**Hand-over after the customer visit: countertop soap dispenser**

The customer sells kitchen and bathroom accessories and wants a refillable soap dispenser with a hand pump. It will stand beside brushed-metal taps and must look like part of the set. They expect to sell 100,000 a year, shipped empty.

**Use**
- One wet hand presses the head and catches the soap. The user may turn the spout to any side.
- Contents are hand soap, dish soap or shampoo, up to a thick 3 Pa s.
- A full press gives 1.5 to 2 mL.
- The hand needs no more than 35 N, even with the thick soap pressed out in one second.
- It lasts at least 8,000 presses.
- It refills without tools. A whole 400 mL refill must go in on top of what the pump leaves behind, with the pump back in place and the level still below the shoulder. The pump may leave 30 mL at most.

**Size**
- Height up to 225 mm. Footprint up to 75 mm across; only the spout may reach past it.
- The spout's mouth stays at least 150 mm above the counter, also when pressed, so that a hand with a sponge fits under it.
- Soap falls at least 5 mm outside the bottle's side.
- Empty mass up to 250 g.

**Abuse and surroundings**
- The head takes a 100 N push, also with the spout blocked, and a 50 N pull when someone lifts the bottle by it.
- A vertical push anywhere on top of the head must not tip it.
- The counter is often wet. Apart from its feet, the dispenser stands clear of 1 mm of water. It must not rust or scratch the counter.

**Must fit**
- The neck follows the 28-400 finish, so that stock caps and pumps fit: 27.4 mm over the thread, 25.0 mm at its root, six threads an inch, right-handed, at least 10 mm tall, with at least one full turn engaged.

Processes and suppliers are open.

# The design

## What the brief fixes

The bottle needs 430 mL below its shoulder: 400 mL of refill on up to 30 mL of old soap. The pump must sweep 1.5 to 2 mL through a 28-400 neck. There are three load cases:

- **Push:** 100 N down through the head.
- **Blocked spout:** on a 14 mm piston (154 mm²), with 8 N taken by the spring, (100 − 8) / 154 = 0.6 MPa, or 6 bar.
- **Pull:** 50 N on the head, plus the spring's 8 N, so 58 N at the upper stop.

## A slim bottle, because a hand goes under the spout

| Choice | Alternative | Why it loses |
|---|---|---|
| Body 67 mm across, 143.8 mm tall | 75 mm across | 430 mL then needs about 40 mm less height; the pressed spout drops to about 139 mm, below 150; a taller one only adds steel and unasked volume |
| Steel sheet of 0.6 mm | 0.8 mm | The body alone gains 47 g, and the total reaches about 259 g |
| Tube with welded shoulder and base | One deep-drawn cup | A 208 mm blank for a 67 mm cup is a ratio of 3.1: several draws with anneals, and the open end must still be closed |
| Single steel wall | Plastic bottle in a steel sleeve | The wall of a 1 mm liner alone adds about 26 g, and there is a gap where soap can creep |
| Bore 14 mm, stroke 11 mm | Bore 12 mm, stroke 15 mm | Soap drag falls by a quarter, but 4 mm more spring travel adds 4.4 N and takes the gain back |
| Four pads | Three pads | Their support line lies 13 mm from the axis, only 2 mm outside the head's edge |

Stainless 304 gives the brushed look and stands wet soap. The base's flat rim lies under the tube's edge and its raised floor starts at the tube's bore, so the weld goes right through and leaves no lap for soap. The floor's recess takes half of each 3 mm rubber pad. The neck is drawn from the shoulder and its thread rolled into the wall.

The neck's mouth is 18.5 mm, which leaves a flat rim out to 21.4 mm for the gasket. That makes it narrow for pouring, and I accept this.

## A two-ball pump with solid stops

The piston sweeps 154 mm² × 11 mm = 1.69 mL. On the way down, the 5 mm inlet ball stays shut and the 4 mm outlet ball lifts; on the way up they change over. Each lifts 1.5 mm, limited by a bar in the ball cage and a pin in the head insert.

The spring has 1 mm wire, a mean diameter of 10 mm and eight active coils. With G at 70 GPa its rate is 70,000 / (8 × 10³ × 8) = 1.09 N/mm. It gives 8 N at rest and 20 N pressed.

At the top, the stem's flange meets the retainer's lower end and also shuts the air path. At the bottom, the stem's foot meets the cage's post. At that point:

- the lip has 1 mm of bore left;
- the spring is 15 mm long, against about 11 mm solid;
- the head is 1.1 mm above the collar.

While the head is down, air passes the sleeve and enters the bottle through a 1.5 mm hole in the housing, above the piston.

The bore needs draft to leave its core, so it narrows from 14.24 to 13.89 mm. A 14.3 mm feathered lip stays 0.2 to 0.4 mm tight over the whole stroke.

## A collar that turns while the pump stands still

If the collar were fixed to the housing, tightening would drag the gasket and the dip tube round. The closure therefore swivels on the housing: an 18.2 mm hole on a 17.6 mm pilot. The pressed-on steel shell and the retainer's plug take up about half of that 0.6 mm. The retainer snaps on above and keeps the closure on the pump, which comes out in one piece.

The closure's thread is 1.15 mm deep a side. Stripping it off a core would stretch the bore by 9%, so it is chased after moulding. The gasket is squeezed from 1.5 to 1.2 mm.

## A steel head on a plastic core

The insert turns the flow from stem to spout and carries the steel shell. The spout passes through the shell into the insert and pins both. Its plain end seals; a knurl behind that grips. The head is 23.5 mm tall, so that the 7.3 mm spout enters below the shell's rounded edge and still clears the stem.

The insert's 7.6 mm ring passes the stem's 7.6 mm tip freely, then snaps under an 8 mm bead on thicker wall. The sealing tip is not stretched by the snap.

## Materials and processes at 100,000 a year

| Pieces | Material | Process | What it asks |
|---|---|---|---|
| Body | 304 | Cut from welded tube, brushed | Square ends |
| Shoulder, base | 304 | Blanked; drawn or embossed; thread rolled | One thickness, flat rims |
| Collar and head shells | 304, 0.4 mm | Drawn, trimmed, pierced | Straight walls, round edges |
| Sleeve, spout | 304 tube | Cut; spout bent and knurled | Bend radius of 2.7 diameters, on a mandrel |
| Housing, retainer, cage, stem, insert | PP | Injection-moulded | Walls near 1 mm, draft, shallow snaps |
| Closure | PP | Moulded, thread chased | About 2 mm of tool room under the web |
| Piston | LDPE | Injection-moulded | No undercut, no parting line on the seal |
| Spring | 304 | Coiled, passivated | Closed ends |
| Dip tube | PP | Extruded, cut | One even wall |
| Gasket, pads | EPDM | Die-cut from sheet | Flat |

The two glass balls are bought.

## Order of assembly

1. Weld base and shoulder to the body, dress, brush and leak-test; stick on the pads.
2. Drop inlet ball, cage and spring into the housing.
3. Press the piston on the stem, oil lip and bore with silicone, and insert them.
4. Lay on the closure, snap in the retainer, press on the collar shell and fold its eight tabs.
5. Fit gasket and dip tube, then drop in the outlet ball.
6. Join insert, head shell, spout and sleeve. Press this head on the stem while the foot rests on the cage's post.
7. Screw the pump on the bottle.

## Check against the brief

| Target | Result | Verdict |
|---|---|---|
| Brushed-metal look | Brushed 304; polished sleeve | Met |
| Spout to any side | Nothing limits the head's turn | Met |
| Hand soap, dish soap, shampoo | Soap can crack LDPE under stress, and the piston is stretched over the stem's foot by 0.2 mm | Not shown; a resistant grade to be chosen and soaked in all three |
| Dose 1.5 to 2 mL | 1.69 mL swept | Met by geometry; delivered dose to be tested |
| 35 N at most | Estimated 22 to 27 N in a slow press; 30 to 35 N with thick soap in one second | Not shown, for the estimate reaches the limit; wider ways and a thicker stem to be worked out, then the press measured |
| 8,000 presses | Spring at about 580 MPa, a third of its strength | Lip wear to be tested |
| 430 mL below the shoulder | 34.0 cm² × 14.23 cm, less about 7 mL of pump: 477 mL | Met |
| 30 mL left at most | About 24 mL, when the slanted tube first draws air | Met |
| Refill without tools | Collar comes off in under two turns | Met |
| 225 mm high, 75 mm across | 206 and 67 mm | Met |
| Mouth 150 mm up | 179 mm at its lower edge, pressed | Met |
| Soap 5 mm outside | 8.4 mm | Met |
| 250 g | About 212 g | Met |
| 100 N push | Straight down, stem's top shoulder: 100 N / 10.2 mm² = 10 MPa; a push at the head's edge also bends the stem | Bending stress to be worked out, then to be tested |
| Blocked spout | Housing: 0.6 × 14 / (2 × 1) = 4.2 MPa; seals not worked out, nor the spout's knurl, which must hold 0.6 × 40 mm² = 24 N | To be tested |
| 50 N pull | Head's snap estimated at 80 N; retainer's snap not worked out | To be tested |
| No tipping | Support line 18.4 mm from the axis, head's edge at 11 mm | Met |
| Clear of 1 mm of water | Steel 1.5 mm up | Met |
| No rust, no scratches | 304 steel on rubber pads | To be tested |
| 28-400 neck | 27.4 mm over the thread, 25.0 mm at its root, six threads an inch, right-handed; 10.2 mm tall, 1.1 turns engaged | Met |

The spout's bore is 6.5 mm for the sake of thick soap. A slim 4.5 mm tube with a 3.7 mm bore would cause about half of the drag, 0.44 bar × 154 mm² = 6.8 N, and the press would take 36 to 41 N. The wide bore drags with only 6.8 × (3.7 / 6.5)⁴ = 0.7 N, which takes 6.1 N off the press and leaves 30 to 35 N, at the price of a bulkier head and perhaps more drips. For some margin the ways through stem and head must widen too, which the model doesn't have. A wider bore alone would weaken the stem against a push at the head's edge, so a thicker stem has to be worked out, together with the sleeve, retainer and collar round it. Still to be measured are the press with 3 Pa s soap and the drips with thin soap, for the spout holds 33 mm² × 40 mm = 1.3 mL that could run out after a press. Thick soap also refills the pump slowly: the dip tube alone would need 0.54 bar for a one-second return, and the spring gives 0.52 bar at the top, less friction. A wider dip tube must be worked out for this.

Other weak spots are mine too. The head's ring catches by only 0.2 mm a side, because it must strip from its core. The gaps round sleeve and spout are open to splashes; a spray test must show whether water gets into the soap, and if so the sleeve needs a wiper that still lets air into the bottle. There is no shipping lock.

design.py (build123d, millimetres) builds the pieces and their assembly, and ends with product, the parts list, where each made piece names the folder of its shop programs. Its other words: bodies: what moves as one, the first standing still; joins: how the copies of a body hold; joints: a tree, each at 0 in the pose drawn; holds_by: the pair that keeps a setting, or hand, or load; flexible: thin and springy; stops: copies that meet at the end of a range; springs: their two ends; order: each copy with the way it comes from, and how far; show: about six seconds of the product at work; set: formed after fitting; comes_out: pulls right out; yearly: how many are made in a year; spec: the ratings, loads, sizes and flows of such a product; lead: screwed in along its way.

FILE: design.py
"""Countertop soap dispenser: a welded stainless bottle with a steel-clad two-ball pump."""
from math import cos, radians, sin, tan

from build123d import *


HEIGHT, STROKE = 206, 11

# Bottle
BODY_D, BODY_H, SHOULDER_ANGLE = 67, 143.8, 15
PAD_D, PAD_CIRCLE, PAD_TURN, BASE_Z = 9, 52, -56, 1.5
PADS, PAD_T = 4, 3
SHEET, SHEET_R, STEP_ANGLE = 0.6, 1.2, 60  # thickness, inner radius, the slope of the base's step
BODY_BORE = BODY_D - 2 * SHEET

# Neck and closure
NECK_T, NECK_E, NECK_H, PITCH = 27.4, 25, 10.2, 25.4 / 6  # finish 28-400, six threads an inch
CREST, FLANK_ANGLE, FLANK_GAP = 1, 30, 0.02  # thread form
THREAD_START, TURNS, MOUTH_D = 3, 1.1, 18.5  # the neck's thread below its rim; the filling hole
CLOSURE_T, CLOSURE_E, GROOVE_W = 27.9, 25.6, 1.9  # closure 28-400, which its shell closes to 27.7 and 25.4
CLOSURE_TURNS, RUN_ON = 2, 0.25  # its groove runs on by part of a turn, so that its end never stops the tightening
FLANGE_D, GASKET_T, GASKET_BORE, SQUEEZE = 24, 1.5, 16.5, 0.3  # the housing's flange and its gasket

# Collar, head and spout
COLLAR_D, COLLAR_H, COLLAR_R, COLLAR_CROWN, COLLAR_GAP = 30.6, 18.6, 1.4, 0.4, 0.5
HEAD_D, HEAD_H, HEAD_R = 22, 23.5, 3.5
SLEEVE_D = 11.5
SPOUT_D, SPOUT_WALL, SPOUT_HOLE, SPOUT_DROP, SPOUT_TURN = 7.3, 0.4, 7.8, 7.6, 218  # a wide bore, for thick soap
SPOUT_RUN, SPOUT_R, SPOUT_ANGLE, SPOUT_TIP = 25, 20, 20, 12
SHELL, STAKES, STAKE_W = 0.4, 8, 1.5  # the covers' sheet; the lugs that lock the collar's rim to the closure
SLEEVE_L, SLEEVE_HOLE, SPOUT_ROOT = 19, 12.6, 4  # where sleeve and spout go in
SEAL_L, KNURL_L, KNURL = 3, 2.5, 0.1  # the spout's plain end, which seals; the knurl behind it, and its depth

# Mouldings
WALL, WEB, DRAFT, BORE_DRAFT = 1, 1.2, 1, 0.5  # walls, plates and draft angles
WEB_ROOT = 3  # the closure's web where it meets the wall
WEB_PLAY = 0.6  # the web's play on the housing, of which the pressed-on shell and the retainer's plug take up half
TIGHT, LAND, LEAD, RING = 0.2, 2.8, 0.3, 0.2  # a press fit, its straight seat, its lead-in and the ring that locks it
SNUG, PLAY, SNAP_PLAY = 0.1, 0.3, 0.2  # a push fit of what is trapped anyway; running play; a snap's end play
CORNER, GATE_ROOM = 0.3, 0.5  # inside radius; room for the stub of a gate
BARB, BEAD_DROP, SLIT_W, SLIT_L = 0.3, 1.5, 1.2, 8  # snaps, and the slits that let the shank's barb give

# Pump
BORE, OVERRUN = 14, 1  # 1.7 mL a stroke
HOUSING_MOUTH, RIM_H, WELL_D, VENT_D, VENT_RISE = 15, 4, 12, 1.5, 3  # housing
RETAINER_L, GUIDE_L = 14, 5.5  # the retainer's depth in the housing; the shank's depth in the retainer at rest
STEM_D, STEM_L, STEM_BORE, STEM_FLANGE_D = 8, 37.6, 5.2, 13.2
TIP_D, RAMP_L, WAY_D = 7.6, 1.5, 6  # the stem's tip, which seals in the head; the ramp from it to the snap bead; the way above it
SEAT_D, FOOT_D, FOOT_L = 9.6, 8, 7  # the stem's shoulder for the piston, its foot, and the foot's length under the piston
PISTON_D, PISTON_H = 13.6, 4.4  # its hub, which runs just clear of the bore and takes a slanted push
LIP_L, LIP_T, FEATHER_L, LIP_TIP, LIP_BAND = 4, 0.7, 1.4, 0.3, 0.2  # the lip, its feathered end and the band that seals
LIP_D = BORE + 0.3  # 0.2 to 0.4 tight in the drafted bore, on which it presses with 8 to 23 N
SPRING_D, WIRE, COILS, SPRING_FREE, SPRING_L = 11, 1, 8, 33.3, 26  # 8 N at rest, 20 N pressed
POST_D, POST_BORE = 8.4, 5.8  # the cage's post, on which the stem's foot ends the stroke
INLET_BALL, INLET_ROOM, INLET_THROAT = 5, 9, 3.8
OUTLET_BALL, OUTLET_ROOM, OUTLET_THROAT, OUTLET_DEPTH = 4, 5.8, 3, 3
SEAT_ANGLE, RIB_W, RIB_GAP = 30, 1, 0.2  # the balls' seats and guides
LIFT, BAR_W, PIN_D = 1.5, 1.2, 1.6  # the balls' lift and what limits it
TUBE_D, TUBE_WALL, TUBE_SOCKET, TUBE_GAP, TUBE_SLANT = 6, 0.75, 8, 4, 30  # dip tube


def rise(d):
    """Height of the shoulder above the body's edge, at diameter d. Its flat rim lies on that edge."""
    return SHEET + max(BODY_BORE - d, 0) / 2 * tan(radians(SHOULDER_ANGLE))


def taper(length, angle=DRAFT):
    """What draft adds to a diameter over this length."""
    return 2 * length * tan(radians(angle))


def seat_z(ball, d):
    """Height of a valve cone's diameter d above the centre of the ball that lies in it."""
    return d / 2 / tan(radians(SEAT_ANGLE)) - ball / 2 / sin(radians(SEAT_ANGLE))


# Heights above the counter, with the head at rest
BODY_Z = BASE_Z + SHEET
BODY_TOP = BODY_Z + BODY_H
NECK_TOP = BODY_TOP + rise(NECK_E) + NECK_H
COLLAR_Z = BODY_TOP + rise(COLLAR_D - 2 * SHELL) + COLLAR_GAP
FLANGE_Z = NECK_TOP + GASKET_T - SQUEEZE
RIM_Z = FLANGE_Z + WEB + RIM_H
SHANK_Z = RIM_Z + WALL - GUIDE_L
STOP_Z = RIM_Z - RETAINER_L
PISTON_Z = STOP_Z - WEB - WALL - PISTON_H
SPRING_Z = PISTON_Z - SPRING_L
CAGE_Z = SPRING_Z - WEB
INLET_Z = CAGE_Z - LIFT - INLET_BALL / 2
TUBE_TOP = INLET_Z + seat_z(INLET_BALL, INLET_THROAT) - WALL
TUBE_Z = PAD_T + SHEET + TUBE_GAP
SLEEVE_Z = SHANK_Z + WALL + PLAY
STEM_TOP = STOP_Z + STEM_L
OUTLET_Z = STEM_TOP - OUTLET_DEPTH
CATCH_Z = STEM_TOP - LAND - RAMP_L - LEAD
HEAD_Z = HEIGHT - HEAD_H
SPOUT_Z = HEIGHT - SPOUT_DROP

# Sizes within the mouldings, from each one's own origin
RIM_D = HOUSING_MOUTH + 2 * WALL
BEAD_D = RIM_D + 2 * BARB
BORE_TOP = PISTON_Z + PISTON_H - FLANGE_Z
BORE_END = PISTON_Z - LIP_L - STROKE - OVERRUN - FLANGE_Z
POST_H = PISTON_Z - FOOT_L - STROKE - CAGE_Z
CLOSURE_D, CLOSURE_WEB = COLLAR_D - 2 * SHELL + TIGHT, FLANGE_Z + WEB - COLLAR_Z
GROOVE_Z = NECK_TOP - THREAD_START - COLLAR_Z + (GROOVE_W - CREST + taper((CLOSURE_T - NECK_T) / 2, FLANK_ANGLE)) / 2 - FLANK_GAP
RETAINER_D, RETAINER_SKIRT = BEAD_D + 2 * WALL, WEB + PLAY + SNAP_PLAY - RIM_H
INSERT_D, INSERT_SKIRT = HEAD_D - 2 * SHELL + TIGHT, SLEEVE_Z + SLEEVE_L - SHANK_Z
INSERT_TOP = HEIGHT - SHELL - SHANK_Z

COLLAR_CUP = (COLLAR_D, COLLAR_H, COLLAR_R, COLLAR_CROWN)
HEAD_CUP = (HEAD_D, HEAD_H, HEAD_R, 0)
UP = (Align.CENTER, Align.CENTER, Align.MIN)


def section(*corners):
    """Half a section through the axis, from corners (diameter, z); a third figure rounds the corner."""
    with BuildSketch(Plane.XZ) as half:
        Polygon(*[(c[0] / 2, c[1]) for c in corners], align=None)
        for d, z, radius in (c for c in corners if len(c) == 3):
            fillet(half.vertices().sort_by_distance((d / 2, z, 0))[0], radius)
    return half.sketch


def tube(d, wall, length):
    with BuildPart() as piece:
        with BuildSketch():
            Circle(d / 2)
            Circle(d / 2 - wall, mode=Mode.SUBTRACT)
        extrude(amount=length)
    return piece.part


def cup_form(d, h, r, crown, inset=0, past=0):
    """The outside of a cup whose mouth lies at z = 0, or with an inset its inside; past lengthens the wall."""
    top = [(SLEEVE_HOLE, h - inset)] if crown else []
    with BuildPart() as form:
        revolve(section((0, -past), (d - 2 * inset, -past), (d - 2 * inset, h - crown - inset, r - inset), *top, (0, h - inset)))
    return form.part


def base_form(inset=0, d=BODY_D):
    """What lies under the base's wetted face out to diameter d, or with an inset under its lower face."""
    rim, step = SHEET - inset, PAD_T - BASE_Z
    foot_d = BODY_BORE - 2 * (SHEET + inset) * tan(radians(STEP_ANGLE / 2))
    floor_d = foot_d - 2 * step / tan(radians(STEP_ANGLE))
    with BuildPart() as form:
        revolve(section((0, -NECK_H), (d, -NECK_H), (d, rim), (foot_d, rim, SHEET + inset), (floor_d, rim + step, SHEET + rim), (0, rim + step)))
    return form.part


def shoulder_form(inset=0, d=BODY_D):
    """The outside of the shoulder and its plain neck out to diameter d, or with an inset the inside."""
    neck_d, top = NECK_E - 2 * inset, NECK_TOP - BODY_TOP - inset
    with BuildPart() as form:
        revolve(section((0, -NECK_H), (d, -NECK_H), (d, rise(d) - inset), (BODY_BORE, SHEET - inset), (neck_d, rise(neck_d) - inset, SHEET_R + inset),
                        (neck_d, top, SHEET_R + SHEET - inset), (0, top)))
    return form.part


def thread(root_d, crest_d, crest, z, turns, skip=0):
    """A right-hand ridge that winds down from height z on +x; skip leaves out that part of a turn at each end."""
    sunk_d = root_d - SHEET
    foot = crest / 2 + (crest_d - sunk_d) / 2 * tan(radians(FLANK_ANGLE))
    with BuildPart() as ridge:
        with BuildLine():
            Helix(PITCH, PITCH * (turns - 2 * skip), root_d / 2)
        sweep(section((sunk_d, -foot), (crest_d, -crest / 2), (crest_d, crest / 2), (sunk_d, foot)), is_frenet=True)
    return Pos(0, 0, z - PITCH * (turns - skip)) * Rot(0, 0, -360 * (turns - skip)) * ridge.part


def valve_room(ball, d, throat, top):
    """The room round a ball that lies at the origin: a throat, a cone, and four ribs that guide the ball."""
    cone, low = seat_z(ball, d), seat_z(ball, throat)
    with BuildPart() as room:
        revolve(section((0, top), (d + taper(top - cone), top), (d, cone), (throat, low), (throat - taper(WALL), low - WALL), (0, low - WALL)))
        with BuildSketch(Plane.XY.offset(low)), PolarLocations(ball / 2 + RIB_GAP, 4, 45):
            Rectangle(d, RIB_W, align=(Align.MIN, Align.CENTER))
        extrude(amount=top - low, taper=DRAFT, mode=Mode.SUBTRACT)
    return room.part


def side_hole(z, *steps):
    """A hole along +x at height z; each step is (diameter, x of its floor)."""
    with BuildPart() as hole:
        for d, x in steps:
            with BuildSketch(Plane.YZ.offset(x)), Locations((0, z)):
                Circle(d / 2)
            extrude(amount=BODY_D)
    return hole.part


def vent_hole():
    return side_hole(BORE_TOP + VENT_RISE, (VENT_D, BORE / 2))


def spout_socket():
    with BuildPart() as socket:
        add(side_hole(SPOUT_Z - SHANK_Z, (SPOUT_D - 2 * SPOUT_WALL, PIN_D), (SPOUT_D - TIGHT, SPOUT_ROOT)))
        with Locations(Plane.YZ.offset(INSERT_D / 2 - WALL) * Pos(0, SPOUT_Z - SHANK_Z)):  # lead-in, deep enough for the skirt's curve
            Cone((SPOUT_D - TIGHT) / 2, SPOUT_HOLE / 2, WALL, align=UP)
        add(side_hole(SPOUT_Z - SHANK_Z, (SPOUT_HOLE, INSERT_D / 2)))
    return socket.part


def shank_slits():
    with BuildPart() as slits:
        with BuildSketch(), PolarLocations(0, 2, 0, 180):
            Rectangle(SLEEVE_D + WALL, SLIT_W)
        extrude(amount=SLIT_L, taper=DRAFT)
    return slits.part


def stakes(depth, height=SHELL, d=COLLAR_D - SHELL):
    with BuildPart() as lugs:
        with BuildSketch(), PolarLocations(d / 2, STAKES, 180 / STAKES):
            Rectangle(depth, STAKE_W, align=(Align.MAX, Align.CENTER))
        extrude(amount=height)
    return lugs.part


def make_body():
    return tube(BODY_D, SHEET, BODY_H)


def make_base():
    """Origin under its flat rim, on which the body stands. The raised floor centres it, and leaves no lap for soap to lie in."""
    with BuildPart() as base:
        add(base_form())
        add(base_form(SHEET), mode=Mode.SUBTRACT)
    return base.part


def make_shoulder(rolled=True):
    start = NECK_TOP - BODY_TOP - THREAD_START
    with BuildPart() as shoulder:
        add(shoulder_form())
        add(shoulder_form(SHEET), mode=Mode.SUBTRACT)
        Hole(MOUTH_D / 2)
        if rolled:  # the thread is a bead rolled out of the neck's wall
            add(thread(NECK_E, NECK_T, CREST, start, TURNS))
            add(thread(NECK_E - 2 * SHEET, NECK_T - 2 * SHEET, CREST - SHEET / 2, start, TURNS, 0.01), mode=Mode.SUBTRACT)
    return shoulder.part


def make_pad():
    with BuildPart() as pad:
        Cylinder(PAD_D / 2, PAD_T, align=UP)
    return pad.part


def make_collar_shell(staked=True):
    with BuildPart() as shell:
        add(cup_form(*COLLAR_CUP))
        add(cup_form(*COLLAR_CUP, SHELL), mode=Mode.SUBTRACT)
        Hole(SLEEVE_HOLE / 2)
        if staked:
            add(stakes(WALL))
        else:  # the lugs start as tabs on the rim
            tabs = tube(COLLAR_D, SHELL, WALL) & stakes(WALL, WALL, COLLAR_D + WALL)
            add(Pos(0, 0, SHELL / 2 - WALL) * tabs)
    return shell.part


def make_head_shell():
    with BuildPart() as shell:
        add(cup_form(*HEAD_CUP))
        add(cup_form(*HEAD_CUP, SHELL), mode=Mode.SUBTRACT)
        add(side_hole(SPOUT_Z - HEAD_Z, (SPOUT_HOLE, 0)), mode=Mode.SUBTRACT)
    return shell.part


def make_sleeve():
    return tube(SLEEVE_D, SHELL, SLEEVE_L)


def make_spout():
    with BuildPart() as spout:
        with BuildLine(Plane.XZ):
            Line((SPOUT_ROOT, 0), (SPOUT_RUN, 0))
            bend = JernArc((SPOUT_RUN, 0), (1, 0), SPOUT_R, -SPOUT_ANGLE)
            PolarLine(bend @ 1, SPOUT_TIP, -SPOUT_ANGLE)
        with BuildSketch(Plane.YZ.offset(SPOUT_ROOT)):
            Circle(SPOUT_D / 2)
            Circle(SPOUT_D / 2 - SPOUT_WALL, mode=Mode.SUBTRACT)
        sweep()
        chamfer(spout.faces().sort_by(Axis.X)[0].outer_wire().edges(), TIGHT)
    return spout.part


def make_closure(threaded=True):
    """Origin at its lower edge. The web clamps the housing's flange; the upper rim carries the shell."""
    web, top = CLOSURE_WEB, COLLAR_H - COLLAR_CROWN - SHELL
    hole, recess_d, half_draft = BEAD_D + WEB_PLAY, CLOSURE_D - 2 * WEB, taper(web, BORE_DRAFT) / 2
    with BuildPart() as closure:
        revolve(section(
            (CLOSURE_D, 0), (CLOSURE_D, top, COLLAR_R - SHELL),  # seat for the shell
            (recess_d, top), (recess_d - taper(top - web), web + WEB_ROOT, 2 * CORNER),  # recess for the retainer
            (RETAINER_D, web + WEB), (hole, web + WEB), (hole, web + LEAD), (hole + 2 * LEAD, web),  # web, whose hole centres the housing
            (CLOSURE_E - half_draft, web, 2 * CORNER), (CLOSURE_E + half_draft, WALL), (CLOSURE_T + LEAD, 0)))  # bore and lead-in for the neck
        if threaded:  # chased in the moulded bore, in place of a core that unscrews
            add(thread(CLOSURE_E, CLOSURE_T, GROOVE_W, GROOVE_Z, CLOSURE_TURNS, -RUN_ON), mode=Mode.SUBTRACT)
        add(stakes(2 * WALL), mode=Mode.SUBTRACT)
    return closure.part


def make_gasket():
    return tube(FLANGE_D, (FLANGE_D - GASKET_BORE) / 2, GASKET_T)


def make_housing():
    """Origin under its flange. The pump's cylinder, with the inlet ball's seat below and the bottle's vent above the piston."""
    rim, ledge, ball, socket = (z - FLANGE_Z for z in (RIM_Z - SNAP_PLAY, CAGE_Z, INLET_Z, TUBE_TOP))
    bead, well, foot = rim + SNAP_PLAY - BEAD_DROP, BORE_END - 2 * WALL, socket - TUBE_SOCKET
    top_d, end_d = (BORE + taper(z - BORE_END - OVERRUN - STROKE / 2, BORE_DRAFT) for z in (BORE_TOP, BORE_END))
    well_d, socket_d, foot_d = WELL_D + taper(well - ledge), TUBE_D - TIGHT, TUBE_D + 2 * WALL
    with BuildPart() as housing:
        revolve(section(
            (0, rim), (RIM_D, rim), (BEAD_D, bead + 2 * BARB), (BEAD_D, bead + BARB / 2), (RIM_D, bead),  # rim with its snap bead
            (RIM_D, 2 * WEB + BARB / 2), (BEAD_D, 2 * WEB), (BEAD_D, WEB, CORNER),  # pilot for the closure
            (FLANGE_D, WEB), (FLANGE_D, 0), (RIM_D, 0, CORNER), (RIM_D, -GASKET_T),  # flange and gasket seat
            (end_d + 2 * WALL, BORE_END), (well_d + 2 * WALL, well), (WELL_D + 2 * WALL, ledge - WALL),  # barrel
            (INLET_ROOM + 2 * WALL, ledge - 2 * WALL), (foot_d + taper(ball - foot), ball - WALL), (foot_d, foot), (0, foot)))  # foot
        revolve(section(
            (0, rim), (HOUSING_MOUTH + 2 * LEAD, rim), (HOUSING_MOUTH, rim - WALL),  # mouth
            (HOUSING_MOUTH - taper(rim - BORE_TOP, BORE_DRAFT), BORE_TOP + WALL), (top_d, BORE_TOP), (end_d, BORE_END),  # lead-in and bore
            (well_d, well), (WELL_D, ledge + WEB), (WELL_D, ledge), (0, ledge)), mode=Mode.SUBTRACT)  # spring well and the cage's ledge
        add(Pos(0, 0, ball) * valve_room(INLET_BALL, INLET_ROOM, INLET_THROAT, ledge - ball), mode=Mode.SUBTRACT)
        revolve(section(
            (0, socket), (socket_d, socket), (socket_d, socket - 2 * WALL),  # socket for the dip tube
            (socket_d - RING, socket - 2 * WALL - RING), (socket_d, socket - 3 * WALL),  # barb that bites into it
            (TUBE_D - SNUG, foot + 2 * WALL), (TUBE_D + 2 * LEAD, foot), (0, foot)), mode=Mode.SUBTRACT)
        add(vent_hole(), mode=Mode.SUBTRACT)
    return housing.part


def make_retainer():
    """Origin under its cap. A bush that guides the sleeve just under the collar's hole; its lower end is the upper stop."""
    guide_d, widen = SLEEVE_D + PLAY, taper(RETAINER_L + WALL, BORE_DRAFT)
    end_d = guide_d + widen + 2 * WALL
    with BuildPart() as retainer:
        revolve(section(
            (guide_d + widen, -RETAINER_L), (end_d, -RETAINER_L, CORNER), (end_d + widen, -LAND - WALL),  # bush
            (HOUSING_MOUTH + TIGHT - taper(LAND - WALL), -LAND), (HOUSING_MOUTH + TIGHT + taper(WALL), 0, CORNER),  # plug that seals the mouth
            (BEAD_D, 0, CORNER),  # groove for the housing's rim
            (BEAD_D, BARB / 2 - BEAD_DROP), (RIM_D, -BEAD_DROP), (RIM_D, -BEAD_DROP - BARB), (BEAD_D, RETAINER_SKIRT),  # barb and lead-in
            (RETAINER_D, RETAINER_SKIRT), (RETAINER_D - taper(RIM_H), WALL, WALL / 2),  # skirt, which traps the closure
            (guide_d + 2 * LEAD, WALL), (guide_d, WALL - LEAD)))  # lead-in and guide
    return retainer.part


def make_stem():
    """Origin on top of its flange. The piston sits on its foot, the outlet ball in its top end.
    The foot's end is the lower stop, and backs the stem while the head is pressed on."""
    top, ball, piston, catch = STEM_L, OUTLET_Z - STOP_Z, PISTON_Z - STOP_Z, CATCH_Z - STOP_Z
    foot, hub, seat = piston - FOOT_L, piston + PISTON_H, top - LAND
    throat = ball + seat_z(OUTLET_BALL, OUTLET_THROAT) - WALL
    throat_d, groove_d = STEM_BORE - taper(throat - foot, BORE_DRAFT), STEM_D - 2 * RING
    with BuildPart() as stem:
        revolve(section(
            (0, foot), (FOOT_D - LEAD, foot), (FOOT_D - taper(PISTON_H, BORE_DRAFT), piston), (FOOT_D, hub), (SEAT_D, hub),  # foot and shoulder for the piston
            (SEAT_D + LEAD, -WEB, CORNER), (STEM_FLANGE_D, -WEB), (STEM_FLANGE_D, 0), (STEM_D + taper(catch, BORE_DRAFT), 0, CORNER),  # flange, the upper stop
            (STEM_D, catch - 2 * WALL), (groove_d, catch - WALL), (groove_d, catch - RING),  # groove for the head's ring
            (STEM_D, catch), (STEM_D, seat - RAMP_L),  # snap bead, on the thick wall
            (TIP_D, seat), (TIP_D, top - 2 * LEAD), (TIP_D - 2 * LEAD, top), (0, top)))  # seat for the head, which the ring passes freely
        revolve(section((0, throat), (throat_d, throat), (STEM_BORE, foot), (0, foot)), mode=Mode.SUBTRACT)
        add(Pos(0, 0, ball) * valve_room(OUTLET_BALL, OUTLET_ROOM, OUTLET_THROAT, OUTLET_DEPTH), mode=Mode.SUBTRACT)
    return stem.part

def make_piston():
    """Origin on the spring's seat. A hub with one feathered lip, which the soap's pressure spreads against the bore."""
    bore, feather_d = FOOT_D - TIGHT, LIP_D - (LIP_D - PISTON_D) * FEATHER_L / LIP_L
    with BuildPart() as piston:
        revolve(section(
            (bore - taper(PISTON_H, BORE_DRAFT), 0), (bore, PISTON_H - LEAD), (bore + 2 * LEAD, PISTON_H), (PISTON_D - taper(PISTON_H), PISTON_H), (PISTON_D, 0),  # hub
            (LIP_D, LIP_BAND - LIP_L), (LIP_D, -LIP_L), (LIP_D - 2 * LIP_TIP, -LIP_L),  # lip
            (feather_d - 2 * LIP_T, FEATHER_L - LIP_L), (PISTON_D - 2 * LIP_T, 0, CORNER)))
    return piston.part

def make_spring():
    return tube(SPRING_D, WIRE, SPRING_L)  # the room that its coils take


def make_cage():
    """The spring stands on its ring, round a post that stops the stem. A bar limits the inlet ball's lift; a flat takes the gate."""
    with BuildPart() as cage:
        with BuildSketch():
            Circle((WELL_D + SNUG) / 2)
            Rectangle(WELL_D - 2 * GATE_ROOM, 2 * WELL_D, mode=Mode.INTERSECT)
        extrude(amount=WEB)
        revolve(section((0, WEB), (POST_D, WEB), (POST_D - taper(POST_H), POST_H), (0, POST_H)))
        revolve(section((0, 0), (POST_BORE, 0), (POST_BORE + taper(POST_H), POST_H), (0, POST_H)), mode=Mode.SUBTRACT)
        Box(POST_BORE + WALL, BAR_W, WEB, align=UP)
        with BuildSketch(Plane.XY.offset(POST_H)):  # a slot keeps the way open when the stem is down
            Rectangle(SLIT_W + taper(POST_H), WELL_D)
        extrude(amount=-POST_H / 2, taper=DRAFT, mode=Mode.SUBTRACT)
    return cage.part


def make_ball(d):
    with BuildPart() as ball:
        Sphere(d / 2)
    return ball.part


def make_dip_tube():
    with BuildPart() as dip_tube:
        add(tube(TUBE_D, TUBE_WALL, TUBE_TOP - TUBE_Z))
        split(bisect_by=Plane(Location((-TUBE_D / 2, 0, 0), (0, -TUBE_SLANT, 0))))
    return dip_tube.part


def make_head_insert():
    """Origin at the end of its shank. It turns the flow from the stem into the spout."""
    stem, catch, spout, pin = (z - SHANK_Z for z in (STEM_TOP, CATCH_Z, SPOUT_Z, OUTLET_Z + OUTLET_BALL / 2 + LIFT))
    top, skirt, roof, seat, corner = INSERT_TOP, INSERT_SKIRT, INSERT_TOP - GATE_ROOM - WALL, stem - LAND, HEAD_R - SHELL
    sleeve_bore, socket_d, ring_d, boss_w = SLEEVE_D - 2 * SHELL, TIP_D - TIGHT, STEM_D - 2 * RING, SPOUT_D + 2 * WEB
    skirt_bore, draft = INSERT_D - 2 * WALL, taper(roof - skirt)
    with BuildPart() as insert:
        # Boss for the spout, from the roof down, trimmed to the skirt
        with BuildSketch(Plane.YZ), Locations((0, spout)):
            Circle(boss_w / 2)
            Trapezoid(boss_w + taper(top - spout), top - spout - WALL, 90 - DRAFT, rotation=180, align=(Align.CENTER, Align.MAX))
        extrude(amount=HEAD_D)
        add(Pos(0, 0, skirt) * cup_form(INSERT_D, top - skirt, corner, 0, WEB / 2), mode=Mode.INTERSECT)
        revolve(section(
            (0, 0), (sleeve_bore - LEAD, 0), (sleeve_bore + 2 * BARB, WALL - BARB), (sleeve_bore + 2 * BARB, WALL),  # barb
            (sleeve_bore + SNUG, WALL), (sleeve_bore + SNUG, skirt), (SLEEVE_D, skirt),  # seat and shoulder for the sleeve
            (SLEEVE_D + draft, roof, 2 * CORNER), (skirt_bore - draft, roof, corner - WEB), (skirt_bore, skirt),  # hollow under the roof
            (INSERT_D, skirt), (INSERT_D, top, corner), (3 * PIN_D, top),  # seat for the shell, which lies on the whole top
            (2 * PIN_D, top - GATE_ROOM), (PIN_D + LEAD, top - GATE_ROOM), (PIN_D, top), (0, top)))  # dimple round the gate's stub
        revolve(section(
            (0, 0), (STEM_D + 2 * SNUG + taper(catch, BORE_DRAFT), 0), (STEM_D + 2 * SNUG, catch - 2 * WALL),  # room for the stem
            (ring_d, catch - WALL), (ring_d, catch - RING), (STEM_D, catch), (STEM_D, seat - RAMP_L),  # ring that snaps under its bead
            (socket_d, seat), (socket_d, stem), (WAY_D, stem), (WAY_D - taper(roof - stem, 1.5 * DRAFT), roof, CORNER),  # its seat and shoulder; the way up
            (PIN_D + taper(roof - pin), roof, CORNER), (PIN_D, pin), (0, pin)), mode=Mode.SUBTRACT)  # pin that limits the ball's lift
        add(spout_socket(), mode=Mode.SUBTRACT)
        add(shank_slits(), mode=Mode.SUBTRACT)
        # The boss is cored out from above
        with BuildSketch(Plane.XY.offset(top)), Locations((SPOUT_ROOT + WALL / 2, 0)):
            RectangleRounded(HEAD_R + WALL, SPOUT_D, WALL, align=(Align.MIN, Align.CENTER))
        extrude(amount=spout + boss_w / 2 - top, taper=3 * DRAFT, mode=Mode.SUBTRACT)
    return insert.part


def at(z, turn=0):
    return Location((0, 0, z), (0, 0, turn))


if __name__ == "__main__":
    pad = make_pad()
    assembly = Compound(children=[
        at(BODY_Z) * make_body(),  # Body-1
        at(BASE_Z) * make_base(),  # Base-1
        at(BODY_TOP) * make_shoulder(),  # Shoulder-1
        *[place * pad for place in PolarLocations(PAD_CIRCLE / 2, PADS, PAD_TURN)],  # Pad
        at(COLLAR_Z) * make_collar_shell(),  # Collar shell-1
        at(COLLAR_Z) * make_closure(),  # Closure-1
        at(FLANGE_Z - GASKET_T) * make_gasket(),  # Gasket-1
        at(FLANGE_Z) * make_housing(),  # Housing-1
        at(RIM_Z) * make_retainer(),  # Retainer-1
        at(CAGE_Z) * make_cage(),  # Ball cage-1
        at(SPRING_Z) * make_spring(),  # Spring-1
        at(INLET_Z) * make_ball(INLET_BALL),  # Inlet ball-1
        at(TUBE_Z) * make_dip_tube(),  # Dip tube-1
        at(STOP_Z) * make_stem(),  # Stem-1
        at(PISTON_Z) * make_piston(),  # Piston-1
        at(OUTLET_Z) * make_ball(OUTLET_BALL),  # Outlet ball-1
        at(SHANK_Z, SPOUT_TURN) * make_head_insert(),  # Head insert-1
        at(SLEEVE_Z) * make_sleeve(),  # Stem sleeve-1
        at(HEAD_Z, SPOUT_TURN) * make_head_shell(),  # Head shell-1
        at(SPOUT_Z, SPOUT_TURN) * make_spout(),  # Spout-1
    ])

STEEL, BRUSHED = "stainless steel 304", "brushed stainless steel"
Z, DOWN = [0, 0, 1], [0, 0, -1]
PAD_NAMES = [f"Pad-{n + 1}" for n in range(PADS)]
SPOUT_WAY = [cos(radians(SPOUT_TURN)), sin(radians(SPOUT_TURN)), 0]
SPOUT_BEND = at(SPOUT_Z, SPOUT_TURN) * Location((SPOUT_RUN, 0, -SPOUT_R), (0, SPOUT_ANGLE, 0))
SPOUT_MOUTH = list((SPOUT_BEND * Pos(SPOUT_TIP - SPOUT_D, 0, SPOUT_R)).position)
TUBE_MOUTH = [0, 0, TUBE_Z + TUBE_D]
ONE_DOSE = [
    {"move": {"outlet valve": LIFT}, "seconds": 0.15},
    {"move": {"head.slide": STROKE}, "seconds": 0.9},
    {"move": {"outlet valve": 0, "inlet valve": LIFT}, "seconds": 0.15},
    {"move": {"head.slide": 0}, "seconds": 0.9},
    {"move": {"inlet valve": 0}, "seconds": 0.15},
]

product = {
    "name": "Countertop soap dispenser",
    "yearly": 100000,
    "pieces": {
        "Body": {"folder": "body", "material": STEEL, "finish": BRUSHED},
        "Base": {"folder": "base", "material": STEEL, "finish": BRUSHED},
        "Shoulder": {"folder": "shoulder", "material": STEEL, "finish": BRUSHED},
        "Pad": {"folder": "pad", "material": "rubber EPDM", "finish": "black rubber"},
        "Collar shell": {"folder": "collar_shell", "material": STEEL, "finish": BRUSHED, "set": True},
        "Closure": {"folder": "closure", "material": "PP", "finish": "white plastic"},
        "Gasket": {"folder": "gasket", "material": "rubber EPDM", "finish": "black rubber"},
        "Housing": {"folder": "housing", "material": "PP", "finish": "white plastic"},
        "Retainer": {"folder": "retainer", "material": "PP", "finish": "white plastic"},
        "Ball cage": {"folder": "cage", "material": "PP", "finish": "white plastic"},
        "Spring": {"folder": "spring", "material": STEEL, "finish": "stainless steel"},
        "Inlet ball": {"bought": f"glass valve ball {INLET_BALL} mm", "material": "glass", "finish": "clear", "grams": 0.16},
        "Outlet ball": {"bought": f"glass valve ball {OUTLET_BALL} mm", "material": "glass", "finish": "clear", "grams": 0.08},
        "Dip tube": {"folder": "dip_tube", "material": "PP", "finish": "white plastic"},
        "Stem": {"folder": "stem", "material": "PP", "finish": "white plastic"},
        "Piston": {"folder": "piston", "material": "LDPE", "finish": "white plastic", "flexible": True},  # only its lip flexes
        "Head insert": {"folder": "head_insert", "material": "PP", "finish": "white plastic"},
        "Stem sleeve": {"folder": "sleeve", "material": STEEL, "finish": "polished stainless steel"},
        "Head shell": {"folder": "head_shell", "material": STEEL, "finish": BRUSHED},
        "Spout": {"folder": "spout", "material": STEEL, "finish": BRUSHED},
    },
    "bodies": {
        "bottle": ["Body-1", "Base-1", "Shoulder-1", *PAD_NAMES],
        "pump": ["Housing-1", "Closure-1", "Collar shell-1", "Gasket-1", "Retainer-1", "Ball cage-1", "Spring-1", "Dip tube-1"],
        "plunger": ["Stem-1", "Piston-1", "Head insert-1", "Stem sleeve-1", "Head shell-1", "Spout-1"],
        "inlet ball": ["Inlet ball-1"],
        "outlet ball": ["Outlet ball-1"],
    },
    "joins": [
        ["Base-1", "Body-1", "weld"],  # on the body's edge: laser, all round and right through, dressed flush with the edge broken
        ["Shoulder-1", "Body-1", "weld"],  # on the body's edge: laser, all round, dressed flush
        *[[name, "Base-1", "glue"] for name in PAD_NAMES],  # self-adhesive
        ["Collar shell-1", "Closure-1", "press"],
        ["Collar shell-1", "Closure-1", "stake"],  # against turning and pulling off
        ["Retainer-1", "Housing-1", "snap"],  # its tapered plug is also tight in the mouth and seals it
        ["Ball cage-1", "Housing-1", "press"],  # lightly: the spring keeps it on its ledge
        ["Gasket-1", "Housing-1", "press"],  # the rubber is stretched over the barrel
        ["Dip tube-1", "Housing-1", "press"],  # past a barb
        ["Piston-1", "Stem-1", "press"],  # the spring keeps it against its shoulder
        ["Head insert-1", "Stem-1", "press"],
        ["Head insert-1", "Stem-1", "snap"],  # a ring with ramps on both sides
        ["Head shell-1", "Head insert-1", "press"],  # the spout pins it
        ["Stem sleeve-1", "Head insert-1", "snap"],  # also a push fit on the shank
        ["Spout-1", "Head insert-1", "press"],  # its knurl bites in, against pulling and turning
    ],
    "joints": [
        # Only closure and collar shell need turn, for they swivel on the housing; the thread lets go in the second turn
        {"name": "collar", "type": "screw", "on": "bottle", "moves": "pump", "at": [0, 0, NECK_TOP], "axis": Z,
         "pitch": PITCH, "range": [0, 720], "comes_out": True, "holds_by": ["Gasket-1", "Shoulder-1"]},
        {"name": "head", "type": "turn-slide", "on": "pump", "moves": "plunger", "at": [0, 0, RIM_Z], "axis": DOWN, "range": [0, STROKE]},
        # The balls lie loose between their ribs, and can also roll
        {"name": "inlet valve", "type": "slide", "on": "pump", "moves": "inlet ball", "at": [0, 0, INLET_Z], "axis": Z,
         "range": [0, LIFT], "holds_by": "load"},
        {"name": "outlet valve", "type": "slide", "on": "plunger", "moves": "outlet ball", "at": [0, 0, OUTLET_Z], "axis": Z,
         "range": [0, LIFT], "holds_by": "load"},
    ],
    "stops": [
        {"joint": "head.slide", "at": 0, "between": ["Stem-1", "Retainer-1"]},
        {"joint": "head.slide", "at": STROKE, "between": ["Stem-1", "Ball cage-1"]},
        {"joint": "inlet valve", "at": 0, "between": ["Inlet ball-1", "Housing-1"]},
        {"joint": "inlet valve", "at": LIFT, "between": ["Inlet ball-1", "Ball cage-1"]},
        {"joint": "outlet valve", "at": 0, "between": ["Outlet ball-1", "Stem-1"]},
        {"joint": "outlet valve", "at": LIFT, "between": ["Outlet ball-1", "Head insert-1"]},
    ],
    "springs": [{"copy": "Spring-1", "from": ["pump", [0, 0, SPRING_Z]], "to": ["plunger", [0, 0, SPRING_Z + SPRING_L]]}],
    "order": [
        {"put": ["Body-1"]},
        {"put": ["Base-1"], "from": DOWN, "travel": 10},
        {"put": ["Shoulder-1"], "from": Z, "travel": 10},
        {"put": PAD_NAMES, "from": DOWN, "travel": 10},
        {"group": "pump", "steps": [
            {"put": ["Housing-1"]},
            {"put": ["Inlet ball-1"], "from": Z, "travel": 60},
            {"put": ["Ball cage-1"], "from": Z, "travel": 60},
            {"put": ["Spring-1"], "from": Z, "travel": 60},
            {"group": "stem", "steps": [{"put": ["Stem-1"]}, {"put": ["Piston-1"], "from": DOWN, "travel": 15}]},
            {"put": ["@stem"], "from": Z, "travel": 35},  # with a film of silicone oil on lip and bore
            {"put": ["Closure-1"], "from": Z, "travel": 45},
            {"put": ["Retainer-1"], "from": Z, "travel": 45},
            {"put": ["Collar shell-1"], "from": Z, "travel": 45},  # then staked
            {"put": ["Gasket-1"], "from": DOWN, "travel": 60},
            {"put": ["Dip tube-1"], "from": DOWN, "travel": 15},
            {"put": ["Outlet ball-1"], "from": Z, "travel": 15},
            {"group": "head", "steps": [
                {"put": ["Head insert-1"]},
                {"put": ["Head shell-1"], "from": Z, "travel": 25},  # the press nests hold the side hole in line with the boss
                {"put": ["Spout-1"], "from": SPOUT_WAY, "travel": 15},
                {"put": ["Stem sleeve-1"], "from": DOWN, "travel": 30},
            ]},
            {"put": ["@head"], "from": Z, "travel": 35},  # pressed home with the stem's foot down on the cage's post
        ]},
        {"put": ["@pump"], "path": [[0, 0, 2 * PITCH], [0, 0, 160]], "lead": PITCH, "at": [0, 0, NECK_TOP]},
    ],
    "spec": {
        "size": [None, BODY_D, HEIGHT],
        "grams": 212,
        "work": [{"drive": "head.slide", "by": "hand", "out": "head.slide", "travel": STROKE}],
        # A pull on the head; a hand's full force on it, and the pressure that this gives if the spout is blocked
        "loads": [{"joint": "head.slide", "newtons": 50}, {"on": "Head shell-1", "newtons": 100, "way": DOWN, "at": [0, 0, HEIGHT]},
                  {"in": "Housing-1", "bar": 6}],
        # The balls lift for soap on its way out, and shut against what would run back
        "flows": [{"of": "liquid soap", "bar": 1, "in": TUBE_MOUTH, "out": SPOUT_MOUTH, "open": {"inlet valve": LIFT, "outlet valve": LIFT}, "bore": 2},
                  {"of": "liquid soap", "bar": 1, "in": SPOUT_MOUTH, "out": TUBE_MOUTH,
                   "open": {"inlet valve": LIFT, "outlet valve": LIFT}, "shut": {"inlet valve": 0, "outlet valve": 0}, "bore": 2}],
    },
    "show": [*ONE_DOSE, {"move": {"head.turn": -90}, "seconds": 0.8}, *ONE_DOSE, {"move": {"head.turn": 0}, "seconds": 0.8}],
}
